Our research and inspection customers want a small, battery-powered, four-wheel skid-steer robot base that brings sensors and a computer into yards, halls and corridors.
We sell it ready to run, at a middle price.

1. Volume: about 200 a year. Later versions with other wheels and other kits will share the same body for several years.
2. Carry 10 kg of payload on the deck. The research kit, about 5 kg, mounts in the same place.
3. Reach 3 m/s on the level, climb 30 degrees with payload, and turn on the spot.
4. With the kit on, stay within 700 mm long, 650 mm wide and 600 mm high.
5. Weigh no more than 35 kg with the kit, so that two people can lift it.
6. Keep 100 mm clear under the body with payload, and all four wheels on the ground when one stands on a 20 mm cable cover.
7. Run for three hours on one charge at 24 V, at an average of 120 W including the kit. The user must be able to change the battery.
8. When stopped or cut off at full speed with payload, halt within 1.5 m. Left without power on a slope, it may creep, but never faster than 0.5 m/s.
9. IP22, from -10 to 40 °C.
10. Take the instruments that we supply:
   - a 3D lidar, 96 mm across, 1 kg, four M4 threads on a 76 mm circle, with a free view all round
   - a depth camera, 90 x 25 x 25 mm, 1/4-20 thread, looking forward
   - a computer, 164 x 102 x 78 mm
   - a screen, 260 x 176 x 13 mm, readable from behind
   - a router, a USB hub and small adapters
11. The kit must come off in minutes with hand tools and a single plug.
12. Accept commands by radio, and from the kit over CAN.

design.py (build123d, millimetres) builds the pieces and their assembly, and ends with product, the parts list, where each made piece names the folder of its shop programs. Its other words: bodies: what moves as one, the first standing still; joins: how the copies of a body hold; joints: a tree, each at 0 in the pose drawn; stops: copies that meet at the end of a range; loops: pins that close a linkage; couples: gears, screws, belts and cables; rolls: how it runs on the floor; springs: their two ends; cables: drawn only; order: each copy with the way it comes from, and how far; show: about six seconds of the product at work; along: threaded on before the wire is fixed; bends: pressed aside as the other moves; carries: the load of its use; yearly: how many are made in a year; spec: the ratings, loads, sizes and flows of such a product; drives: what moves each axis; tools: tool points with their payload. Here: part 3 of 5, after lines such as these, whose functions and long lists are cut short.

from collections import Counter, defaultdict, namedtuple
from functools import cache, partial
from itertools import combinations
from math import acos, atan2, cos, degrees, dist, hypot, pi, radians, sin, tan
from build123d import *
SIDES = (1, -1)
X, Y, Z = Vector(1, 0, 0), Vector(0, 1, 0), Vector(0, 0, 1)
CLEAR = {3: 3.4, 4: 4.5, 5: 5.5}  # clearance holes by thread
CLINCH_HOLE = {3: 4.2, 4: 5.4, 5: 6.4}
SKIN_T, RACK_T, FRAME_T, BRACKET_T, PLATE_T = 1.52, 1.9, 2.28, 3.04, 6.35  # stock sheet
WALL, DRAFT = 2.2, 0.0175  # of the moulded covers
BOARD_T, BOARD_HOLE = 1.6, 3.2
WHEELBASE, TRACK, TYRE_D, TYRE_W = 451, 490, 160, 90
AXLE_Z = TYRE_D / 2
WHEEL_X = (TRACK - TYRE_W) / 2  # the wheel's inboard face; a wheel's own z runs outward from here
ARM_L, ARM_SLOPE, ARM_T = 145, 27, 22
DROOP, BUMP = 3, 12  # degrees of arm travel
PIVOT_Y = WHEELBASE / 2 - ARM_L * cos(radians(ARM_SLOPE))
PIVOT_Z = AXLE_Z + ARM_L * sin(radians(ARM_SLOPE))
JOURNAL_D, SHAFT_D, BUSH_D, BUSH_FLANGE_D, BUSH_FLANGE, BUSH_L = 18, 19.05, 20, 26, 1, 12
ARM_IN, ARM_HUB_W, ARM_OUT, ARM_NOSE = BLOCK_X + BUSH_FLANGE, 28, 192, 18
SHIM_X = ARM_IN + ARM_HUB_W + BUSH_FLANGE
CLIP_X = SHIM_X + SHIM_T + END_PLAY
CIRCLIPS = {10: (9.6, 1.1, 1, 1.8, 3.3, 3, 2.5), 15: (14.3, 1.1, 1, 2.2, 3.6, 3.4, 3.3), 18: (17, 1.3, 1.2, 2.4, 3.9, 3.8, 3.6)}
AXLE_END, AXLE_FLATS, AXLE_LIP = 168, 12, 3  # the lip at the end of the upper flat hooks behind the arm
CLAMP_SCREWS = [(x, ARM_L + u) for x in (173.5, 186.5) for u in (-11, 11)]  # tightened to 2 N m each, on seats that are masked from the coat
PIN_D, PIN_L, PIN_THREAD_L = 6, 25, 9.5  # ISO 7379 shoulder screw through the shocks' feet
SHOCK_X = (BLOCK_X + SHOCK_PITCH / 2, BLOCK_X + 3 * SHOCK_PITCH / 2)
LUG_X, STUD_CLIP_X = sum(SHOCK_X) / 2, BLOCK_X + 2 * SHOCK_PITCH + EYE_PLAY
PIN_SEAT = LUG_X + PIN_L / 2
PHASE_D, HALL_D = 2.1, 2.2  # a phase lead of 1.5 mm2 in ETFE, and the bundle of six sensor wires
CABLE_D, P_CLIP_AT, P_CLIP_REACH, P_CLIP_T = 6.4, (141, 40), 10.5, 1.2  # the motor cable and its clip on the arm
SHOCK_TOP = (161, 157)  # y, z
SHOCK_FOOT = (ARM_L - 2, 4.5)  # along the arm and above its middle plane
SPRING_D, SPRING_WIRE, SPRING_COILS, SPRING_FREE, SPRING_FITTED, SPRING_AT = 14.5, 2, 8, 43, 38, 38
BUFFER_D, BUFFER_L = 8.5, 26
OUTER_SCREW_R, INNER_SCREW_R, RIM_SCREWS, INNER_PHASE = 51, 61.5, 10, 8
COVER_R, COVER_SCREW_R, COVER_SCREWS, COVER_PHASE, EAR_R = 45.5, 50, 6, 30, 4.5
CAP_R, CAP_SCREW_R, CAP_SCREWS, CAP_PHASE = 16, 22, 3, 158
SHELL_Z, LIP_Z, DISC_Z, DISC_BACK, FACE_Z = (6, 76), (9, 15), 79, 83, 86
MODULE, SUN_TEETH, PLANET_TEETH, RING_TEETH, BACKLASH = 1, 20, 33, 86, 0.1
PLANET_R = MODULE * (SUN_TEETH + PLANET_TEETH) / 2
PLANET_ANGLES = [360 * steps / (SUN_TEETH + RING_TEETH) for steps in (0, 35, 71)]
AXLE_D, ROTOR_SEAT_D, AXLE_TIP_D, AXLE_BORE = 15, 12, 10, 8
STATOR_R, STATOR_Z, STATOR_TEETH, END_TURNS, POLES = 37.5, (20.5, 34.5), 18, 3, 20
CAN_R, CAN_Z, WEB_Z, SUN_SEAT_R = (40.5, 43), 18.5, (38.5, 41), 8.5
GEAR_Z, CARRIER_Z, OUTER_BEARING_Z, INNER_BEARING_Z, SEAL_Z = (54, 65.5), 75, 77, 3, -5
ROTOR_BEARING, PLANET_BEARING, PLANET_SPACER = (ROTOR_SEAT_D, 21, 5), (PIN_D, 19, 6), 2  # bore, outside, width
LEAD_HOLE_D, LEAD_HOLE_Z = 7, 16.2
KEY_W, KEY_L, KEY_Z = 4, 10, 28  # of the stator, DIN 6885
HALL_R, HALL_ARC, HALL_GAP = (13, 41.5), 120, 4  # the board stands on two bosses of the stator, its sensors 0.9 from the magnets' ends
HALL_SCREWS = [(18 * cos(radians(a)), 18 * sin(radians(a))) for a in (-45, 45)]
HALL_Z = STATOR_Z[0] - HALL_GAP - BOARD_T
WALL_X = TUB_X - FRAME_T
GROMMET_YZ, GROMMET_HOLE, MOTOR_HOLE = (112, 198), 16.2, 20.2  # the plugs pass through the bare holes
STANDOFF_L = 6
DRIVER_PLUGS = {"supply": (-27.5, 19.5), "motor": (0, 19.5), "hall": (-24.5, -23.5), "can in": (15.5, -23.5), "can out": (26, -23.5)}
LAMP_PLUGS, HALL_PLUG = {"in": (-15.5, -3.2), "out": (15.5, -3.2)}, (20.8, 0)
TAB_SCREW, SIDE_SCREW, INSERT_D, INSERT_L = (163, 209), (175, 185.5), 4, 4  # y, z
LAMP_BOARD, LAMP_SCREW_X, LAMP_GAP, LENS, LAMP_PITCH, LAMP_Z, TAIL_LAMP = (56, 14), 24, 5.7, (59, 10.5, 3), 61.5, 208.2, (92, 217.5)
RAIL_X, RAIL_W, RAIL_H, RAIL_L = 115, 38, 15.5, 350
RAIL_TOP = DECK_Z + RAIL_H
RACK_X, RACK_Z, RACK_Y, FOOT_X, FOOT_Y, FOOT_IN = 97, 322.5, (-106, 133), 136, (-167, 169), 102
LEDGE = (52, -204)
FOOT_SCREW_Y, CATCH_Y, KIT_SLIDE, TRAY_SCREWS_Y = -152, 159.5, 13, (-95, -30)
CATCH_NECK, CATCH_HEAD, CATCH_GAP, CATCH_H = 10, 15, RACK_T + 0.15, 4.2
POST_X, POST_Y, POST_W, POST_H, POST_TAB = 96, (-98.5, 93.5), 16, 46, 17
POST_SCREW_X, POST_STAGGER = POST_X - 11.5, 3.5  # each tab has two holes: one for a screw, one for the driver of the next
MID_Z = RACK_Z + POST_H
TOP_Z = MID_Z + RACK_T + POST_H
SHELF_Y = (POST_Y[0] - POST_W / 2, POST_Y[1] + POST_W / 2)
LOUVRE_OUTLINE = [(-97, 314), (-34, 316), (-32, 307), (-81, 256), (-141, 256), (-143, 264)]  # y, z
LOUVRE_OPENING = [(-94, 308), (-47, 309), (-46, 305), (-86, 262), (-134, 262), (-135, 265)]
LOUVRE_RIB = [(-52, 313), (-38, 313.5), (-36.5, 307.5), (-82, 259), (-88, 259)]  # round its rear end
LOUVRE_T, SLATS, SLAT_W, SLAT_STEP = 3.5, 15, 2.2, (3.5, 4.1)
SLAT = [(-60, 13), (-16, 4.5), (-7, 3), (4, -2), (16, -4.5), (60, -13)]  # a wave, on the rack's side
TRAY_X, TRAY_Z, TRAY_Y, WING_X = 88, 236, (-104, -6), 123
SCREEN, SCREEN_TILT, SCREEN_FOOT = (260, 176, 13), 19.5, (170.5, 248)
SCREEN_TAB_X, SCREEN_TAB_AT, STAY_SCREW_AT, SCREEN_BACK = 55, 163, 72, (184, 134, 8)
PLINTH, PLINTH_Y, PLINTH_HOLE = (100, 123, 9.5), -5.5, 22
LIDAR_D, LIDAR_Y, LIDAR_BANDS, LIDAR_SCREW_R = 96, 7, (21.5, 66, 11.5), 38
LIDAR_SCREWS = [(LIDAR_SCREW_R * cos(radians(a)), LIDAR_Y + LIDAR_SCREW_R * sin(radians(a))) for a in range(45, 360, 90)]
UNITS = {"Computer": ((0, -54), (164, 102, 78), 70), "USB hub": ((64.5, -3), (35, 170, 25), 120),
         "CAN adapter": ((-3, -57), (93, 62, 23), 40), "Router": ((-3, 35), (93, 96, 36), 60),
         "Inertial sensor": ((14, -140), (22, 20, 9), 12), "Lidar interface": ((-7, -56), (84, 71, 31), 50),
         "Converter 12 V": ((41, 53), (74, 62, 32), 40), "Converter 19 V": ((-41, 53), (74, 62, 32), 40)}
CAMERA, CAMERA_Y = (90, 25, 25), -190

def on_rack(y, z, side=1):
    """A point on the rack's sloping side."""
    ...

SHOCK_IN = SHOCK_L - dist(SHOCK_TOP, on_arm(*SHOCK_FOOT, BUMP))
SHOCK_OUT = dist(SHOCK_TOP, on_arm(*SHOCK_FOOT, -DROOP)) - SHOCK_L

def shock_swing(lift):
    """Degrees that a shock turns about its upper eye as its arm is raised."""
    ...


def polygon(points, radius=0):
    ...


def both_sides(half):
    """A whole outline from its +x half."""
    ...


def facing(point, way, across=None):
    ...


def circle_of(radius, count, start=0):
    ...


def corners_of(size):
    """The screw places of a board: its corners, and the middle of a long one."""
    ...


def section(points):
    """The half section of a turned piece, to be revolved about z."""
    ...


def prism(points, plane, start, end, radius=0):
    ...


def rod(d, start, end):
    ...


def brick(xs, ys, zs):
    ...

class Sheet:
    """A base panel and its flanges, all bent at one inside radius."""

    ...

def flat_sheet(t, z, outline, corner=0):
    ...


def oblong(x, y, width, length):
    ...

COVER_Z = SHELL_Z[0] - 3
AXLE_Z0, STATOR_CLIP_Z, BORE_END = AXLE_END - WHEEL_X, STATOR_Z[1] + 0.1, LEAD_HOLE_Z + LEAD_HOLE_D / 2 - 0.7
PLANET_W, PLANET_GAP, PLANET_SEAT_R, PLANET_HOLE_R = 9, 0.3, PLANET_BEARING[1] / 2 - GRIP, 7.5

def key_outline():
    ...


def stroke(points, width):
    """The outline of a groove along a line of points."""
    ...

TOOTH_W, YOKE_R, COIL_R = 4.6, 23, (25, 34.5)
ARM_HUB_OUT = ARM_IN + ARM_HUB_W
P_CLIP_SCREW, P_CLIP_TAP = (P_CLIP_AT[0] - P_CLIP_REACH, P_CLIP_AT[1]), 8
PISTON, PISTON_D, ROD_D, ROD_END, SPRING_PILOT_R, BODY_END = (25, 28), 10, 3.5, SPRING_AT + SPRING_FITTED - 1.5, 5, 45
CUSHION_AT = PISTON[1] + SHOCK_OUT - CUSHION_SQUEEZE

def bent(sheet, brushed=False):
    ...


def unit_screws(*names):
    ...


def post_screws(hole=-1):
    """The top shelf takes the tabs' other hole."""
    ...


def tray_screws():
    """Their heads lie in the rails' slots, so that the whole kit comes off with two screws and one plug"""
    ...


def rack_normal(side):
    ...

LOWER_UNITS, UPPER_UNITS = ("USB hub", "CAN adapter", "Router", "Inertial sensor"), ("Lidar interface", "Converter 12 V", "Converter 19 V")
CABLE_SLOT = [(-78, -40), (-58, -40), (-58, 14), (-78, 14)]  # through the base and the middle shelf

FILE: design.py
def rack_base_sheet():
    def top(points):
        return [(x, y, RACK_Z) for x, y in points]
    sheet = Sheet(RACK_T, Plane((0, 0, RACK_Z), x_dir=X, z_dir=-Z), top(both_sides([LEDGE, (RACK_X, RACK_Y[0] - 6), (RACK_X, RACK_Y[0]), (RACK_X, RACK_Y[1])])), 0)
    sheet.base.holes(CLEAR[3], top(post_screws() + unit_screws(*LOWER_UNITS)))
    sheet.base.holes(6.8, top([(0, CAMERA_Y)]))
    sheet.base.window(top(CABLE_SLOT), 5)
    sheet.base.window(top(oblong(0, 112, 110, 16)), 5)
    for side in SIDES:
        def slope(points):
            return [on_rack(y, z, side) for y, z in points]
        wall = sheet.flange(sheet.base, slope([(RACK_Y[0], RACK_Z), (RACK_Y[1], RACK_Z), (FOOT_Y[1], RAIL_TOP), (FOOT_Y[0], RAIL_TOP)]))
        wall.window(slope(LOUVRE_OPENING))
        wall.window(slope([(-22, 307), (114, 307), (115, 301.5), (-25, 301.5)]))
        wall.window(slope([(-58, 262), (133, 262), (138, 243), (-74, 243)]))
        foot = sheet.flange(wall, [(side * x, y, RAIL_TOP) for x, y in [(FOOT_X, FOOT_Y[0]), (FOOT_X, FOOT_Y[1]), (FOOT_IN, FOOT_Y[1]), (FOOT_IN, FOOT_Y[0])]], 3)
        foot.holes(CLEAR[5], [(side * RAIL_X, FOOT_SCREW_Y, RAIL_TOP)])
        eye, end = ((side * RAIL_X, y, RAIL_TOP) for y in (CATCH_Y - KIT_SLIDE, CATCH_Y))  # a keyhole
        foot.holes(CATCH_HEAD + 0.6, [eye])
        foot.slot(eye, end, CATCH_NECK + 0.4)
        foot.holes(CLEAR[3], [(x, y, RAIL_TOP) for x, y in tray_screws() if x * side > 0])
    return sheet


def make_rack_base():
    return bent(rack_base_sheet(), brushed=True)


# Its head's underside is a shallow cone, which leads the foot in
RACK_CATCH = [(CLEAR[5] / 2, 0), (CATCH_NECK / 2, 0, 0.2), (CATCH_NECK / 2, CATCH_GAP), (CATCH_NECK / 2 + 1, CATCH_GAP), (CATCH_HEAD / 2, CATCH_GAP + 0.5),
              (CATCH_HEAD / 2, CATCH_H, 0.6), (CLEAR[5] / 2, CATCH_H)]


def make_rack_catch():
    with BuildPart() as catch:
        revolve(section(RACK_CATCH), Axis.Z)
    return catch.part


def computer_tray_sheet():
    wing_z, (y0, y1) = RAIL_TOP + RACK_T + SKIN_T, TRAY_Y
    sheet = flat_sheet(SKIN_T, TRAY_Z - SKIN_T, oblong(0, (y0 + y1) / 2, 2 * TRAY_X, y1 - y0))
    sheet.base.holes(CLEAR[3], [(x, y, TRAY_Z) for x, y in computer_screws()])
    for side in SIDES:
        x = side * TRAY_X
        leg = sheet.flange(sheet.base, [(x, y0, TRAY_Z - SKIN_T), (x, y1, TRAY_Z - SKIN_T), (x, y1, wing_z - SKIN_T), (x, y0, wing_z - SKIN_T)])
        wing = sheet.flange(leg, [(u, y, wing_z - SKIN_T) for u, y in [(x, y0), (x, y1), (side * WING_X, y1), (side * WING_X, y0)]], 3)
        wing.holes(CLINCH_HOLE[3], [(u, y, wing_z) for u, y in tray_screws() if u * side > 0])
    return sheet


def computer_screws():
    return [(side * 60, y) for side in SIDES for _, y in unit_screws("Computer")]


def make_computer_tray():
    return bent(computer_tray_sheet(), brushed=True)


def post_sheet():
    """Its web lies on x = 0, and its tabs point to -x."""
    half = POST_W / 2
    sheet = Sheet(RACK_T, Plane((0, 0, 0), x_dir=Y, z_dir=-X), [(0, -half, 0), (0, half, 0), (0, half, POST_H), (0, -half, POST_H)])
    sheet.base.slot((0, 0, 11), (0, 0, POST_H - 11), 4)
    for z in (0, POST_H):
        tab = sheet.flange(sheet.base, [(0, -half, z), (0, half, z), (-POST_TAB, half, z), (-POST_TAB, -half, z)], 3)
        tab.holes(CLINCH_HOLE[3], [(POST_SCREW_X - POST_X, hole * POST_STAGGER, z) for hole in SIDES])
    return sheet


def make_post():
    return bent(post_sheet())


def middle_shelf_sheet():
    sheet = flat_sheet(RACK_T, MID_Z, both_sides([(36, -127), (80, SHELF_Y[0]), (POST_X, SHELF_Y[0]), (POST_X, SHELF_Y[1])]), 3)
    sheet.base.holes(CLEAR[3], [(x, y, MID_Z) for x, y in post_screws() + unit_screws(*UPPER_UNITS)])
    sheet.base.window([(x, y, MID_Z) for x, y in CABLE_SLOT], 5)
    sheet.base.window([(x, y, MID_Z) for x, y in both_sides([(32, -120), (58, -106)])], 1.5)
    for side in SIDES:
        sheet.base.slot((side * 88, -78, MID_Z), (side * 88, 74, MID_Z), 5)
    return sheet


def make_middle_shelf():
    return bent(middle_shelf_sheet())


# The screen's own frame: x across, y up its slope from the lower edge, z out of its face.
SCREEN_PLANE = Plane((0, *SCREEN_FOOT), x_dir=-X, z_dir=(0, cos(radians(SCREEN_TILT)), sin(radians(SCREEN_TILT))))


def on_screen(x, up, out=0):
    return SCREEN_PLANE.from_local_coords((-x, up, out))


def top_shelf_sheet():
    z = TOP_Z + RACK_T
    edge = on_screen(0, (z - SCREEN_FOOT[1]) / cos(radians(SCREEN_TILT))).Y
    sheet = Sheet(RACK_T, Plane((0, 0, z), x_dir=X, z_dir=-Z),
                  [(x, y, z) for x, y in both_sides([(POST_X, SHELF_Y[0]), (POST_X, SHELF_Y[1] + 2), (SCREEN_TAB_X + 18, SHELF_Y[1] + 2),
                                                     (SCREEN_TAB_X + 12, edge)])], 2)
    sheet.base.holes(CLEAR[3], [(x, y, z) for x, y in post_screws(1)])
    sheet.base.holes(CLEAR[4], [(x, y, z) for x, y in LIDAR_SCREWS])
    sheet.base.holes(GROMMET_HOLE, [(0, LIDAR_Y, z)])
    for y in (-94, -80, 68, 80, 92):
        sheet.base.slot((-62, y, z), (62, y, z), 6)
    for side in SIDES:
        for x in (66, 82):
            sheet.base.slot((side * x, -64, z), (side * x, 52, z), 7)
    w = SCREEN_TAB_X + 12
    lip = sheet.flange(sheet.base, [(-w, edge, z), (w, edge, z), on_screen(w, SCREEN_TAB_AT - 7), on_screen(-w, SCREEN_TAB_AT - 7)], 3)
    lip.holes(CLEAR[3], [on_screen(side * SCREEN_TAB_X, SCREEN_TAB_AT) for side in SIDES])
    return sheet


def make_top_shelf():
    return bent(top_shelf_sheet())


def screen_stay_sheet(side):
    """A pad inside the rack's side, an open triangle, and an ear on the screen's edge."""
    normal = rack_normal(side)
    along = (on_rack(FOOT_Y[1], RAIL_TOP, side) - on_rack(RACK_Y[1], RACK_Z, side)).normalized()
    top = on_rack(RACK_Y[1] + 4.5, RACK_Z, side) + along * 14 - normal * 2 * RACK_T
    bottom = top + along * 30
    sheet = Sheet(RACK_T, Plane(top, x_dir=along, z_dir=normal), [top, bottom, bottom - Y * 22, top - Y * 22], 3)
    web = Plane(top, z_dir=along.cross(on_screen(side * SCREEN[0] / 2, STAY_SCREW_AT, -7) - top))

    def at_edge(up):
        start = on_screen(side * SCREEN[0] / 2, up)
        return start + SCREEN_PLANE.z_dir * ((top - start).dot(web.z_dir) / SCREEN_PLANE.z_dir.dot(web.z_dir))
    low, high = at_edge(STAY_SCREW_AT - 6), at_edge(STAY_SCREW_AT + 6)
    triangle = sheet.flange(sheet.base, [top, bottom, low, high])
    middle = (top + bottom + (low + high) * 0.6) / 3.2
    triangle.window([middle + (p - middle) * 0.36 for p in (top, bottom, (low + high) / 2)], 1)
    ear = sheet.flange(triangle, [low, high, *(on_screen(side * SCREEN[0] / 2, STAY_SCREW_AT + v, SCREEN[2]) for v in (6, -6))], 3)
    ear.holes(CLEAR[3], [on_screen(side * SCREEN[0] / 2, STAY_SCREW_AT, SCREEN[2] / 2)])
    return sheet


def make_left_screen_stay():
    return bent(screen_stay_sheet(1))


def make_right_screen_stay():
    return bent(screen_stay_sheet(-1))


def louvre(side):
    face = Plane(on_rack(0, RACK_Z), x_dir=Y, z_dir=rack_normal(1))
    outline, opening, rear = ([tuple(face.to_local_coords(on_rack(y, z)))[:2] for y, z in points] for points in (LOUVRE_OUTLINE, LOUVRE_OPENING, LOUVRE_RIB))
    with BuildPart() as louvre:
        with BuildSketch(face):
            add(polygon(outline, 1.5))
            add(polygon(opening, 1), mode=Mode.SUBTRACT)
        extrude(amount=LOUVRE_T - 1.5)
        with BuildSketch(face):  # raised rim
            offset(polygon(opening, 1), 3.2)
            add(polygon(opening, 1), mode=Mode.SUBTRACT)
        extrude(amount=LOUVRE_T)
        with BuildSketch(face.offset(0.4)):
            with Locations([polygon(opening).center() + Vector(SLAT_STEP) * (k - SLATS // 2) for k in range(SLATS)]):
                add(polygon(stroke(SLAT, SLAT_W)))
            offset(polygon(opening, 1), 1.5, mode=Mode.INTERSECT)
        extrude(amount=LOUVRE_T - 0.8)
        add(prism(stroke(rear, SLAT_W), face, 0, LOUVRE_T + 1))
        if side < 0:
            mirror(about=Plane.YZ, mode=Mode.REPLACE)
    return louvre.part


def make_left_louvre():
    return louvre(1)


def make_right_louvre():
    return louvre(-1)


TRIM_L = 88
TRIM = [(-1.5, -RACK_T / 2 - 1.5), (4, -RACK_T / 2 - 1.5), (4, -RACK_T / 2), (0, -RACK_T / 2), (0, RACK_T / 2), (4, RACK_T / 2), (4, RACK_T / 2 + 1.5),
        (-1.5, RACK_T / 2 + 1.5)]


def make_edge_trim():
    with BuildPart() as trim:
        extrude(polygon(TRIM), TRIM_L / 2, both=True)
    return trim.part


def make_lidar_plinth():
    with BuildPart() as plinth:
        with Locations((0, PLINTH_Y)):
            Box(*PLINTH, align=(Align.CENTER, Align.CENTER, Align.MIN))
        with Locations(LIDAR_SCREWS):
            Hole(CLEAR[4] / 2)
        with Locations((0, LIDAR_Y)):
            Hole(PLINTH_HOLE / 2)  # room for the lidar's lead
    return plinth.part


def make_lidar_base():
    r, high = LIDAR_D / 2, LIDAR_BANDS[0]
    with BuildPart() as base:
        Cylinder(r, high, align=(Align.CENTER, Align.CENTER, Align.MIN))
        for z in (5, 9, 13, 17):  # cooling grooves, deeper round the back
            revolve(section(oblong(r, z, 0.8, 1)), Axis.Z, mode=Mode.SUBTRACT)
            revolve(section(oblong(r, z, 2.4, 1.6)), Axis.Z, 180, mode=Mode.SUBTRACT)
        add([rod(4, (x, y - LIDAR_Y, 0), (x, y - LIDAR_Y, 8)) for x, y in LIDAR_SCREWS], mode=Mode.SUBTRACT)
    return base.part


def make_lidar_window():
    with BuildPart() as window:
        Cone(LIDAR_D / 2 + 0.5, LIDAR_D / 2 - 0.5, LIDAR_BANDS[1], align=(Align.CENTER, Align.CENTER, Align.MIN))
    return window.part


def make_lidar_cap():
    with BuildPart() as cap:
        Cylinder(LIDAR_D / 2 - 0.5, LIDAR_BANDS[2], align=(Align.CENTER, Align.CENTER, Align.MIN))
        fillet(cap.edges().sort_by(Axis.Z)[-1], 1.5)
    return cap.part


def make_camera_body():
    width, depth, high = CAMERA
    with BuildPart() as body:
        with BuildSketch(Plane.XZ):
            with Locations((0, high / 2)):
                SlotOverall(width, high)
        extrude(amount=depth / 2, both=True)
        fillet(body.faces().sort_by(Axis.Y)[-1].edges(), 4)
        with BuildSketch(Plane.XZ.offset(depth / 2)):
            with Locations((0, high / 2)):
                SlotOverall(width - 3, high - 3)
        extrude(amount=-1.5, mode=Mode.SUBTRACT)
        add(rod(6.35, (0, 0, 0), (0, 0, 8)), mode=Mode.SUBTRACT)  # 1/4-20 tripod thread
    return body.part


def make_camera_window():
    width, depth, high = CAMERA
    with BuildPart() as window:
        with BuildSketch(Plane.XZ.offset(depth / 2)):
            with Locations((0, high / 2)):
                SlotOverall(width - 3, high - 3)
        extrude(amount=-1.5)
        add([rod(d, (x, -depth, high / 2), (x, 0.7 - depth / 2, high / 2)) for x, d in ((-32, 7), (-3, 12), (18, 7), (33, 8))], mode=Mode.SUBTRACT)
    return window.part


def make_screen():
    width, high, thick = SCREEN
    with BuildPart() as screen:
        Box(width, high, thick, align=(Align.CENTER, Align.MIN, Align.MIN))
        fillet(screen.edges().filter_by(Axis.Z), 3)
        add(brick((8 - width / 2, width / 2 - 8), (20, high - 8), (thick - 0.8, thick)), mode=Mode.SUBTRACT)
        with BuildSketch(Plane.XY.offset(2)):  # seam of the back cover
            with Locations((0, high / 2)):
                Rectangle(2 * width, 2 * high)
                RectangleRounded(width - 1.2, high - 1.2, 2.4, mode=Mode.SUBTRACT)
        extrude(amount=0.8, mode=Mode.SUBTRACT)
        with BuildSketch():  # the back cover's bulge
            with Locations((0, high / 2 - 7)):
                RectangleRounded(*SCREEN_BACK[:2], 6)
        extrude(amount=-SCREEN_BACK[2], taper=20)
        for side in SIDES:
            add(rod(3, (side * SCREEN_TAB_X, SCREEN_TAB_AT, 0), (side * SCREEN_TAB_X, SCREEN_TAB_AT, 6)), mode=Mode.SUBTRACT)
            add(rod(3, (side * width / 2, STAY_SCREW_AT, thick / 2), (side * (width / 2 - 6), STAY_SCREW_AT, thick / 2)), mode=Mode.SUBTRACT)
    return screen.part


def unit_holes(name):
    return [(x - UNITS[name][0][0], y - UNITS[name][0][1]) for x, y in (computer_screws() if name == "Computer" else unit_screws(name))]


def unit(name, radius, front=(), left=(), taper=0, seam=0):
    """The case of a bought unit; front and left list its ports as (along, height, width, tall); seam: the height of its lid's edge."""
    width, length, high = UNITS[name][1]
    with BuildPart() as case:
        with BuildSketch():
            RectangleRounded(width, length, radius)
        extrude(amount=high, taper=taper)
        chamfer(case.faces().sort_by(Axis.Z)[-1].edges(), 1)
        if seam:
            inset = 2 * (0.6 + seam * tan(radians(taper)))
            with BuildSketch(Plane.XY.offset(seam)):
                Rectangle(2 * width, 2 * length)
                RectangleRounded(width - inset, length - inset, radius - inset / 2, mode=Mode.SUBTRACT)
            extrude(amount=0.7, mode=Mode.SUBTRACT)
        for x, z, w, h in front:
            add(brick((x - w / 2, x + w / 2), (-length, 5 - length / 2), (z - h / 2, z + h / 2)), mode=Mode.SUBTRACT)
        for y, z, w, h in left:
            add(brick((width / 2 - 5, width), (y - w / 2, y + w / 2), (z - h / 2, z + h / 2)), mode=Mode.SUBTRACT)
        add([rod(3, (x, y, 0), (x, y, 6)) for x, y in unit_holes(name)], mode=Mode.SUBTRACT)
    return case.part


def make_computer():
    ports = [(-66, 24, 9, 9), (-50, 24, 13, 9), (-30, 20, 14, 16), (-8, 23, 13, 6), (9, 21, 6, 9), (-58, 63, 40, 22), (22, 55, 22, 44)]
    front = -UNITS["Computer"][1][1] / 2
    with BuildPart() as computer:
        add(unit("Computer", 3, ports + [(64 + 4 * k, 47, 2, 26) for k in range(4)]))
        add(brick((-80, 8), (front - 4, front + 1), (32, 50)))  # terminal cover
    return computer.part


def make_usb_hub():
    return unit("USB hub", 3, left=[(y, 10, 14, 5) for y in (-38, -13, 12, 37)], seam=22)


def make_can_adapter():
    _, length, high = UNITS["CAN adapter"][1]
    with BuildPart() as adapter:
        add(unit("CAN adapter", 2, front=[(0, 11, 70, 12)]))
        add(brick((14, 30), (-length, 11 - length / 2), (6, 15)), mode=Mode.SUBTRACT)  # socket
        add(brick((14, 30), (-length, 9 - length / 2), (high - 3, high)), mode=Mode.SUBTRACT)  # notch over its terminals
    return adapter.part


def make_router():
    return unit("Router", 4, front=[(x, 28, 14, 9) for x in (-20, 0, 20)], seam=18)


def make_inertial_sensor():
    high = UNITS["Inertial sensor"][1][2]
    with BuildPart() as sensor:
        add(unit("Inertial sensor", 2, left=[(-1, 5.5, 8, 3)]))
        add(brick((-8, 2), (-4, 4), (high, high + 3)))  # terminal block
    return sensor.part


def make_lidar_interface():
    side = UNITS["Lidar interface"][1][0] / 2
    with BuildPart() as box:
        add(unit("Lidar interface", 3, front=[(-18, 16, 14, 14), (2, 14, 10, 11), (18, 8, 10, 5)], seam=26))
        add(brick((side - 0.8, side), (-20, 29), (2, 20)), mode=Mode.SUBTRACT)
        add(rod(12, (side - 1, 3, 9), (side + 3, 3, 9)))  # boss of the cable's gland
        add(rod(6, (side, 3, 9), (side + 54, 3, 9)))
        add([rod(12 - k / 2, (side + 5 + 5 * k, 3, 9), (side + 8 + 5 * k, 3, 9)) for k in range(7)])  # ribs of its strain relief
    return box.part


def make_converter():
    width, length, high = UNITS["Converter 12 V"][1]
    with BuildPart() as converter:
        add(unit("Converter 12 V", 9, taper=6, seam=27))
        add([brick((s * (width / 2 - 4), s * width), (-7, 7), (2, high)) for s in SIDES], mode=Mode.SUBTRACT)  # flutes
        add(brick((-14, 14), (-length / 2 - 17, 3 - length / 2), (0, 12)))  # terminal block
    return converter.part


# ---------------------------------------------------------------- Standard parts

def turned(points):
    with BuildPart() as piece:
        revolve(section(points), Axis.Z)
    return piece.part


def screw(d, length, head, socket):
    """head: the head's profile from the rim of its bearing face up; socket: the key's width."""
    top = head[-1][1]
    with BuildPart() as screw:
        revolve(section([(0, -length), (d / 2, -length, 0.12 * d), (d / 2, 0), *head, (0, top)]), Axis.Z)
        with BuildSketch(Plane.XY.offset(top)):
            RegularPolygon(socket / 2, 6, major_radius=False)
        extrude(amount=-0.55 * top, mode=Mode.SUBTRACT)
    return screw.part


def make_cap_screw(d, length):
    r = {3: 2.75, 4: 3.5, 5: 4.25}[d]
    return screw(d, length, [(r, 0), (r, d, 0.3)], {3: 2.5, 4: 3, 5: 4}[d])


def make_button_screw(d, length):
    r, k = 0.95 * d, 0.55 * d
    return screw(d, length, [(r, 0), (r, 0.15 * k), (0.9 * r, 0.4 * k), (0.42 * r, k)], {3: 2, 4: 2.5, 5: 3}.get(d, 4))


def make_tapping_screw(d, length):
    r, k = 0.95 * d, 0.83 * d
    return turned([(0, -length), (0.1 * d, -length), (d / 2, 0.8 * d - length), (d / 2, 0), (r, 0), (r, 0.55 * k), (0.65 * r, k), (0, k)])


def make_shoulder_screw(length):
    """ISO 7379, 6 mm shoulder, M5; z = 0 is the shoulder's seat."""
    with BuildPart() as screw:
        revolve(section([(0, -PIN_THREAD_L), (2.5, -PIN_THREAD_L, 0.5), (2.5, 0), (PIN_D / 2, 0), (PIN_D / 2, length), (5, length), (5, length + 4.5, 0.4),
                         (0, length + 4.5)]), Axis.Z)
        with BuildSketch(Plane.XY.offset(length + 4.5)):
            RegularPolygon(1.5, 6, major_radius=False)
        extrude(amount=-2.4, mode=Mode.SUBTRACT)
    return screw.part


SET_SCREW_L = 6


def make_set_screw():
    return turned([(0, -SET_SCREW_L), (2.5, -SET_SCREW_L, 0.6), (2.5, 0), (1.25, 0), (1.25, -2.3), (0, -2.3)])


def make_tube(bore, outside, length):
    return turned([(bore / 2, 0), (outside / 2, 0), (outside / 2, length), (bore / 2, length)])


def make_insert(length):
    return turned([(1.5, -length), (INSERT_D / 2, -length), (INSERT_D / 2, 0), (1.5, 0)])


def make_p_clip():
    """The cable runs along y, and the screw stands at -x."""
    r = CABLE_D / 2 + P_CLIP_T
    with BuildPart() as clip:
        with BuildSketch(Plane.XZ):
            Rectangle(P_CLIP_REACH + 5, 2 * P_CLIP_T, align=(Align.MAX, Align.MIN))
            with Locations((0, r)):
                Circle(r)
                Circle(CABLE_D / 2, mode=Mode.SUBTRACT)
        extrude(amount=5, both=True)
        fillet(clip.edges().filter_by(Axis.Z).group_by(Axis.X)[0], 4)
        with Locations((-P_CLIP_REACH, 0)):
            Hole(4.4 / 2)
    return clip.part


def make_clinch_nut(d):
    body, high = {3: (3.15, 1.5), 4: (3.95, 2), 5: (4.35, 2)}[d]
    return turned([(d / 2, -0.9), (CLINCH_HOLE[d] / 2, -0.9), (CLINCH_HOLE[d] / 2, 0), (body, 0), (body, high), (d / 2, high)])


def make_standoff():
    return turned([(1.5, 0), (CLINCH_HOLE[3] / 2, 0), (CLINCH_HOLE[3] / 2, STANDOFF_L), (1.5, STANDOFF_L)])


def make_inner_ring(bore, outside, width):
    r = (bore + 0.32 * (outside - bore)) / 2
    return turned([(bore / 2, 0, 0.3), (r, 0), (r, width), (bore / 2, width, 0.3)])


def make_outer_ring(bore, outside, width):
    r = (bore + 0.32 * (outside - bore)) / 2 + 0.05
    return turned([(r + 0.4, 0), (outside / 2, 0, 0.3), (outside / 2, width, 0.3), (r + 0.4, width), (r + 0.4, width - 0.3), (r, width - 0.3), (r, 0.3),
                   (r + 0.4, 0.3)])


def make_key():
    with BuildPart() as feather:
        extrude(key_outline(), KEY_W)
    return feather.part


def make_pivot_bush():
    return turned([(JOURNAL_D / 2 + 0.01, BUSH_FLANGE - BUSH_L), (BUSH_D / 2, BUSH_FLANGE - BUSH_L, 0.5), (BUSH_D / 2, 0), (BUSH_FLANGE_D / 2, 0),
                   (BUSH_FLANGE_D / 2, BUSH_FLANGE), (JOURNAL_D / 2 + 0.01, BUSH_FLANGE)])


def make_circlip(d):
    groove_d, _, thick, width, lug, lug_w, gap = CIRCLIPS[d]
    r = groove_d / 2
    with BuildPart() as clip:
        with BuildSketch():
            with Locations((0, 0.2 * width)):
                Circle(r + 0.8 * width)
            Rectangle(gap + 2 * lug_w, r + lug + 1, align=(Align.CENTER, Align.MAX))
            Circle(r + lug, mode=Mode.INTERSECT)
            Circle(r, mode=Mode.SUBTRACT)
            Rectangle(gap, r + lug + 1, align=(Align.CENTER, Align.MAX), mode=Mode.SUBTRACT)
        extrude(amount=thick)
    return clip.part


GROMMET_T, GROMMET_LIP, GROMMET_SKIN = 2, 2, 0.8


def make_grommet(hole, bore, flange, closed=False, pierced=0):
    """Its groove lies under z = 0; pierced: the hole in the skin of a closed one."""
    with BuildPart() as grommet:
        with Locations((0, 0, GROMMET_LIP / 2), (0, 0, -GROMMET_T - GROMMET_LIP / 2)):
            Cylinder(flange / 2, GROMMET_LIP)
        fillet(grommet.edges(), 0.4 * GROMMET_LIP)
        Cylinder(hole / 2, GROMMET_T, align=(Align.CENTER, Align.CENTER, Align.MAX))
        add(rod(bore, (0, 0, -hole), (0, 0, GROMMET_LIP - GROMMET_SKIN * closed)), mode=Mode.SUBTRACT)
        rims = grommet.edges().filter_by(GeomType.CIRCLE).filter_by(lambda e: abs(e.radius - bore / 2) < 0.01).sort_by(Axis.Z)
        fillet(rims[:1] if closed else rims, 0.2 * GROMMET_LIP)
        if pierced:
            Hole(pierced / 2)
    return grommet.part


def grommet_seat(face, t=FRAME_T):
    """face: a frame on the sheet's near side, with z into the sheet."""
    return face * Pos(Z=(t + GROMMET_T) / 2)


def make_slot_nut():
    """Sliding nut for slot 6; z = 0 bears under the lips, and the slot runs along y."""
    with BuildPart() as nut:
        add(prism(both_sides([(3.5, -5), (5.3, -3.2), (5.3, 0), (2.95, 0), (2.95, 0.9)]), Plane.XZ, -8.5, 8.5))
        Hole(5 / 2)
    return nut.part


# ---------------------------------------------------------------- Where each copy stands, and in which order it goes in

PLACES, BODIES, JOINS = defaultdict(list), defaultdict(list, chassis=[]), []
JOINTS, STOPS, LOOPS, COUPLES, SPRINGS, BENDS, DRIVES, WHEELS, CABLES = ([] for _ in range(9))
HERE = Location()


def spot(place, point=(0, 0, 0)):
    return [round(v, 4) for v in (place * Pos(*point)).position]


def heading(place, way=(0, 0, 1)):
    return [round(v, 5) for v in (place * Pos(*way)).position - place.position]


class Steps(list):
    """A list of assembly steps; putting a copy also gives it its name, place and body."""

    def __init__(self, body="chassis"):
        self.body = body

    def put(self, piece, places, way=None, travel=25, body=None, join=None, path=None):
        """way: where the copies come from, along their own z if left out. join: (copy, kind)."""
        names, by_way = [], defaultdict(list)
        for place in places if isinstance(places, list) else [places]:
            PLACES[piece].append(place)
            names.append(f"{piece}-{len(PLACES[piece])}")
            BODIES[body or self.body].append(names[-1])
            by_way[tuple(heading(place) if way is None else way)].append(names[-1])
            if join:
                JOINS.append([names[-1], *join])
        self.extend({"put": copies, **({"path": path} if path else {"from": list(source), "travel": travel})} for source, copies in by_way.items())
        return names if isinstance(places, list) else names[0]

    def together(self):
        """The last two steps are the parts of one bought unit."""
        last = self.pop()
        self[-1]["put"] += last["put"]

    def mount(self, name, steps, way=None, travel=25, **moves):
        self.extend([{"group": name, "steps": steps}, {"put": [f"@{name}"], **(moves or {"from": list(way), "travel": travel})}])


def hinge(name, on, at, axis, **more):
    JOINTS.append({"name": name, "type": "hinge", "on": on, "moves": name, "at": at, "axis": axis, **more})

def cable(d, *stations, finish="black rubber"):
    """Stations are (point, direction) on the chassis, or (body, point, direction)."""
    CABLES.append({"d": d, "finish": finish, "through": [[s[0] if len(s) == 3 else "chassis", list(s[-2]), list(s[-1])] for s in stations]})


def lead(d, start, *rest, finish="black rubber"):
    """From one terminal through some points to another; a terminal is (point, the way out of it)."""
    *between, end = rest
    points = [Vector(p) for p in (start[0], *between, end[0])]
    ways = [(b - a).normalized() + (c - b).normalized() for a, b, c in zip(points, points[1:], points[2:])]
    cable(d, *zip(points, [Vector(start[1]), *(way.normalized() for way in ways), -Vector(end[1])]), finish=finish)


def twin_lead(d, apart, start, *rest):
    """A red and a black wire side by side."""
    for s, finish in zip(SIDES, ("red rubber", "black rubber")):
        shift = Vector(apart) * s / 2
        lead(d, (Vector(start[0]) + shift, start[1]), *(Vector(p) + shift for p in rest[:-1]), (Vector(rest[-1][0]) + shift, rest[-1][1]), finish=finish)


def terminal(piece, point, way=(0, 0, 1), copy=0):
    return spot(PLACES[piece][copy], point), heading(PLACES[piece][copy], way)


def driver(corner, plug, high=6):
    return terminal("Driver board", (*DRIVER_PLUGS[plug], BOARD_T + high), copy=("front right", "front left", "rear left", "rear right").index(corner))


def wheel_steps(corner, fixed, hub):
    """fixed: the axle's frame; hub: the frame of the parts that show the wheel's angle."""
    arm, wheel, rotor = f"{corner} arm", f"{corner} wheel", f"{corner} rotor"
    out, inward, up = heading(fixed), heading(fixed, (0, 0, -1)), heading(fixed, (1, 0, 0))
    flip, turned_by = Rot(180, 0, 0), (fixed.inverse() * hub).orientation.Z
    steps = Steps(arm)
    axle = steps.put("Axle", fixed)
    steps.put("Stator key", fixed, up, join=(axle, "press"))
    steps.put("Lead sleeve", fixed * facing((-AXLE_BORE / 2, 0, LEAD_HOLE_Z), -X), join=(axle, "glue"))
    steps.put("Cable bung", fixed * Pos(Z=AXLE_Z0), inward, join=(axle, "glue"))  # the cable is potted in it with silicone
    stator = steps.put("Stator core", fixed, out, 80)
    steps.put("Stator winding", fixed, out, 80)
    steps.together()
    steps.put("Stator circlip", fixed * Pos(Z=STATOR_CLIP_Z + 0.05), out, 60, join=(axle, "snap"))
    steps.put("Hall board", fixed * Pos(Z=HALL_Z), inward, 60)  # plugged first; a dab of thermal silicone beds its thermistor on the end turns
    steps.put("Board screw, thread lock", [fixed * Pos(*p, HALL_Z) * flip for p in HALL_SCREWS])

    cup_steps = Steps(rotor)
    cup = cup_steps.put("Rotor cup", fixed)
    for k in (1, 0):
        at = fixed * Pos(Z=WEB_Z[0] + k * ROTOR_BEARING[2])
        cup_steps.put("Rotor bearing outer", at, inward, 40, join=(cup, "press"))
        cup_steps.put("Rotor bearing inner", at, inward, 40, body=arm, join=(axle, "press"))
        cup_steps.together()
    magnets = cup_steps.put("Magnet ring", fixed, inward, join=(cup, "glue"))
    sun = cup_steps.put("Sun gear", fixed * Rot(0, 0, -turned_by * RING_TEETH / SUN_TEETH), out, join=(cup, "press"))
    steps.mount(rotor, cup_steps, out, 80)
    steps.put("Spacer sleeve", fixed, out, 45)

    carrier_steps, planets = Steps(arm), []
    carrier_steps.put("Planet carrier", fixed, join=(axle, "press"))
    for k, angle in enumerate(PLANET_ANGLES, 1):
        seat = fixed * Rot(0, 0, angle) * Pos(PLANET_R, 0, GEAR_Z[1])
        name, phase = f"{corner} planet {k}", (angle * SUN_TEETH + turned_by * RING_TEETH) / PLANET_TEETH
        planet_steps, race = Steps(name), seat * Pos(Z=-PLANET_SPACER - PLANET_BEARING[2])
        planets.append(planet_steps.put("Planet gear", seat * Pos(Z=-PLANET_GAP - PLANET_W) * Rot(0, 0, phase)))
        planet_steps.put("Planet bearing outer", race, inward, join=(planets[-1], "press"))
        planet_steps.put("Planet bearing inner", race, inward, body=arm)
        planet_steps.together()
        carrier_steps.put("Planet spacer", seat * flip)
        carrier_steps.mount(name, planet_steps, inward, 25)
        carrier_steps.put("Planet pin", seat * flip)
        hinge(name, arm, spot(seat), [1, 0, 0])
    steps.mount(f"{corner} carrier", carrier_steps, out, 40)

    shell_steps = Steps(wheel)
    shell = shell_steps.put("Hub shell", hub)
    ring = shell_steps.put("Ring gear", hub, out, 30, join=(shell, "press"))
    # To change it, the outer bead ring comes off; the disc stays on its spigot and bearing
    tyre = shell_steps.put("Tyre", hub, out, 90)
    shell_steps.put("Inner bead ring", hub * Rot(0, 0, INNER_PHASE), inward)
    shell_steps.put("Inner rim screw, thread lock", [hub * Pos(x, y, LIP_Z[0] - 3) * flip for x, y in circle_of(INNER_SCREW_R, RIM_SCREWS, INNER_PHASE)])
    steps.mount(f"{corner} shell", shell_steps, out, 100)

    cover_steps = Steps(wheel)
    cover = cover_steps.put("Motor cover", hub)
    cover_steps.put("Inner bearing outer", hub * Pos(Z=INNER_BEARING_Z), out, join=(cover, "press"))
    cover_steps.put("Inner bearing inner", hub * Pos(Z=INNER_BEARING_Z), out, body=arm, join=(axle, "press"))
    cover_steps.together()
    cover_steps.put("Shaft seal", hub * Pos(Z=SEAL_Z), inward, join=(cover, "press"))
    steps.mount(f"{corner} cover", cover_steps, inward, 50)  # cover and disc go on with flange sealant
    steps.put("Cover screw, thread lock", [hub * Pos(x, y, COVER_Z) * flip for x, y in circle_of(COVER_SCREW_R, COVER_SCREWS, COVER_PHASE)], body=wheel)

    disc_steps = Steps(wheel)
    cap = disc_steps.put("Bearing cap", hub)
    disc_steps.put("Outer bearing outer", hub * Pos(Z=OUTER_BEARING_Z), inward, join=(cap, "press"))
    disc_steps.put("Outer bearing inner", hub * Pos(Z=OUTER_BEARING_Z), inward, body=arm, join=(axle, "press"))
    disc_steps.together()
    disc_steps.put("Hub disc", hub, out, 30)
    disc_steps.put("Hub screw, thread lock", [hub * Pos(x, y, FACE_Z) for x, y in circle_of(CAP_SCREW_R, CAP_SCREWS, CAP_PHASE)])
    steps.mount(f"{corner} disc", disc_steps, out, 30)
    steps.put("Outer bead ring", hub, out, body=wheel)
    steps.put("Outer rim screw, thread lock", [hub * Pos(x, y, DISC_Z + 3) for x, y in circle_of(OUTER_SCREW_R, RIM_SCREWS)], body=wheel)

    for name in (wheel, rotor):
        hinge(name, arm, spot(fixed, (0, 0, TYRE_W / 2)), [1, 0, 0])
    for k, planet in enumerate(planets, 1):
        COUPLES.append({"follows": f"{corner} planet {k}", "drive": wheel, "ratio": RING_TEETH / PLANET_TEETH, "between": [planet, ring]})
    COUPLES.append({"follows": rotor, "drive": f"{corner} planet 1", "ratio": -PLANET_TEETH / SUN_TEETH, "between": [sun, planets[0]]})
    DRIVES.append({"joint": wheel, "by": [stator, magnets], "rated": 5.5, "peak": 11, "speed": 2150})  # 1.35 N m x 4.3 x 95%; twice that at 21 A
    WHEELS.append([wheel, tyre])

    def strand(d, row, aside, finish, *rest):
        """From the end of the sleeving, round the bend and through the lead sleeve; row: 1 on the outside of the bend, -1 on its inside."""
        z = LEAD_HOLE_Z + row * 1.1
        stations = [((row * 1.1, aside, 6), (0.15, 0, 1)), ((-6.5, aside, z), (-1, 0, 0)), ((-10, aside, z), (-1, 0, 0)), *rest]
        cable(d, *((arm, spot(fixed, point), heading(fixed, way)) for point, way in stations), finish=finish)
    for row, aside, y, finish in ((1, 1.1, 8.6, "yellow plastic"), (-1, 1.1, 0, "green plastic"), (-1, -1.1, -8.6, "blue plastic")):
        strand(PHASE_D, row, aside, finish, ((-(COIL_R[0] ** 2 - y ** 2) ** 0.5, y, STATOR_Z[0] - 2), (-1, y / 24, 0)))
    z = STATOR_Z[0] - HALL_GAP / 2  # the sensor wires run between the stator and the board, out of reach of the turning cover
    strand(HALL_D, 1, -1.1, "grey plastic", ((-15.5, -7, z + 0.5), (0, -1, 0)), ((-4, -14, z), (1, 0, 0)), ((11, -5.5, z), (0.5, 1, 0)), ((HALL_PLUG[0] - 3.5, 0, z - 0.5), (1, 0, 0)))
    return steps


def corner_steps(order, corner, side, end, stud):
    """The right side is the left one turned half round."""
    hand, arm = side * end, f"{corner} arm"
    turn, out = Rot(0, 0, 90 - 90 * side), [side, 0, 0]
    frame = turn * Pos(0, hand * PIVOT_Y, PIVOT_Z) * Rot(-hand * ARM_SLOPE, 0, 0)
    hinge(arm, "chassis", [side * (ARM_IN + ARM_HUB_W / 2), end * PIVOT_Y, PIVOT_Z], [end, 0, 0], range=[-DROOP, BUMP], holds_by="load")

    def along_arm(x, u, w, way):
        return frame * facing((x, hand * u, w), way)
    steps = Steps(arm)
    link = steps.put("Arm A" if hand > 0 else "Arm B", frame)
    steps.put("Pivot bush", [along_arm(ARM_IN, 0, 0, -X), along_arm(ARM_HUB_OUT, 0, 0, X)], join=(link, "press"))
    top, foot = Vector(0, end * SHOCK_TOP[0], SHOCK_TOP[1]), Vector(spot(frame, (0, hand * SHOCK_FOOT[0], SHOCK_FOOT[1])))
    for name, x in zip(("outer", "inner"), SHOCK_X[::-1]):
        shock, stroke, eye = f"{corner} {name} shock", f"{corner} {name} piston", top + X * side * x
        at, parts = facing(eye, foot - top, X), Steps(shock)
        body = parts.put("Shock body", at)
        piston = parts.put("Shock rod", at, body=stroke)
        parts.together()
        cushion = parts.put("Rebound cushion", at * Pos(Z=CUSHION_AT))
        parts.together()
        buffer = parts.put("Shock buffer", at * Pos(Z=ROD_END - BUFFER_L), travel=40, body=stroke)
        BENDS.extend([[buffer, body], [cushion, piston]])
        spring = parts.put("Shock spring", at * Pos(Z=SPRING_AT), travel=45)
        parts.put("Shock foot", at, body=stroke)
        steps.mount(shock, parts, heading(frame), 30)
        hinge(shock, "chassis", list(eye), [end, 0, 0], range=[shock_swing(-DROOP), shock_swing(BUMP)])
        JOINTS.append({"name": stroke, "type": "slide", "on": shock, "moves": stroke, "at": list(eye), "axis": list((top - foot).normalized()),
                       "range": [-SHOCK_OUT, SHOCK_IN]})
        LOOPS.append({"between": [stroke, arm], "at": list(foot + X * side * x), "axis": [1, 0, 0]})
        SPRINGS.append({"copy": spring, "from": [shock, spot(at, (0, 0, SPRING_AT))], "to": [stroke, spot(at, (0, 0, SPRING_AT + SPRING_FITTED))]})
    STOPS.extend({"joint": arm, "at": at, "between": [piston, body]} for at in (-DROOP, BUMP))
    steps.put("Shock pin", along_arm(PIN_SEAT, *SHOCK_FOOT, -X), travel=45)
    order.mount(arm, steps, out, 45)
    order.put("Pivot shim", facing((side * SHIM_X, end * PIVOT_Y, PIVOT_Z), out))
    order.put("Pivot circlip", facing((side * (CLIP_X + 0.05), end * PIVOT_Y, PIVOT_Z), out), join=(f"Pivot shaft-{1 if end < 0 else 2}", "snap"))
    order.put("Stud circlip", facing(top + X * side * (STUD_CLIP_X + 0.05), out, Y), join=(stud, "snap"))

    fixed = frame * Pos(WHEEL_X, hand * ARM_L, 0) * Rot(0, 90, 0)
    hub = turn * Pos(WHEEL_X, hand * WHEELBASE / 2, AXLE_Z) * Rot(0, 90, 0)
    order.mount(f"{corner} hub motor", wheel_steps(corner, fixed, hub), path=[heading(frame, (0, 0, -3)), [40 * side, 0, 0]])
    # The grommet comes on the motor's cable, and goes into the wall behind the plugs
    order.put("Motor grommet", grommet_seat(facing((side * WALL_X, end * GROMMET_YZ[0], GROMMET_YZ[1]), X * side)), join=("Tub-1", "snap"))
    order.put("Axle clamp", frame * Pos(0, hand * ARM_L, 0), heading(frame, (0, 0, -1)), body=arm)
    order.put("Clamp screw, thread lock", [along_arm(x, u, ARM_T / 2, Z) for x, u in CLAMP_SCREWS], body=arm)
    order.put("Cable clip", frame * Pos(P_CLIP_AT[0], hand * P_CLIP_AT[1], ARM_T / 2), travel=12, body=arm)
    order.put("Clip screw, thread lock", along_arm(*P_CLIP_SCREW, ARM_T / 2 + 2 * P_CLIP_T, Z), travel=12, body=arm)

    def on_link(x, u, w, dx, du, dw):
        return arm, spot(frame, (x, hand * u, w)), heading(frame, (dx, hand * du, dw))
    (y, z), (clip_x, clip_u), clip_w = GROMMET_YZ, P_CLIP_AT, ARM_T / 2 + P_CLIP_T + CABLE_D / 2
    sheath = [on_link(WHEEL_X + 6, ARM_L, 0, -1, 0, 0), on_link(AXLE_END, ARM_L, 0, -1, 0, 0), on_link(159.5, ARM_L - 14, 0, -0.1, -1, 0),
              on_link(158.5, 122, 0.5, -0.05, -1, 0.15), on_link(154, 86, 14.8, -0.3, -1, 0.12), *(on_link(clip_x, clip_u + v, clip_w, 0, -1, 0) for v in (6, -6)),
              on_link(140.5, 16, 20.5, -0.05, -1, 0.65), ((side * 137, end * 98, 183), (-0.35 * side, 0, 1)), *(((side * x, end * y, z), (-side, 0, 0)) for x in (110, 96))]
    cable(CABLE_D, *sheath, ((side * 64, end * 97, z + 2), (-side, 0, 0.15)), (driver(corner, "motor", 14)[0], (0, end, 0)))
    hall = driver(corner, "hall")[0]  # the Hall wires leave the sheath inside the tub
    cable(HALL_D, *sheath, ((side * 80, end * 104, z - 12), (-side, -0.2 * end, -0.7)), ((hall[0], end * 110, 167), (0, end, -0.5)), (hall, (0, end, 0)))


def board_steps(steps, piece, size, wall_face, sheet):
    """A board on its standoffs; wall_face lies on the sheet's far side, with z toward the board."""
    steps.put("Standoff", [wall_face * Pos(*p) for p in corners_of(size)], heading(wall_face, (0, 0, -1)), 12, join=(sheet, "press"))
    if piece == "Driver board":
        steps.put("Thermal pad", wall_face * Pos(Z=FRAME_T), join=(sheet, "glue"))
    steps.put(piece, wall_face * Pos(Z=STANDOFF_L))
    steps.put("Board screw, thread lock", [wall_face * Pos(*p, STANDOFF_L + BOARD_T) for p in corners_of(size)])


def lamp_steps(steps, cover, places, lens):
    for place in places:
        steps.put(lens, place, heading(place, (0, 0, -1)), 45, join=(cover, "glue"))
        steps.put("Lamp board", place * Pos(Z=WALL + LAMP_GAP + BOARD_T) * Rot(180, 0, 0), heading(place), 12)
        steps.put("Lamp screw", [place * Pos(s * LAMP_SCREW_X, 0, WALL + LAMP_GAP + BOARD_T) for s in SIDES], travel=12)
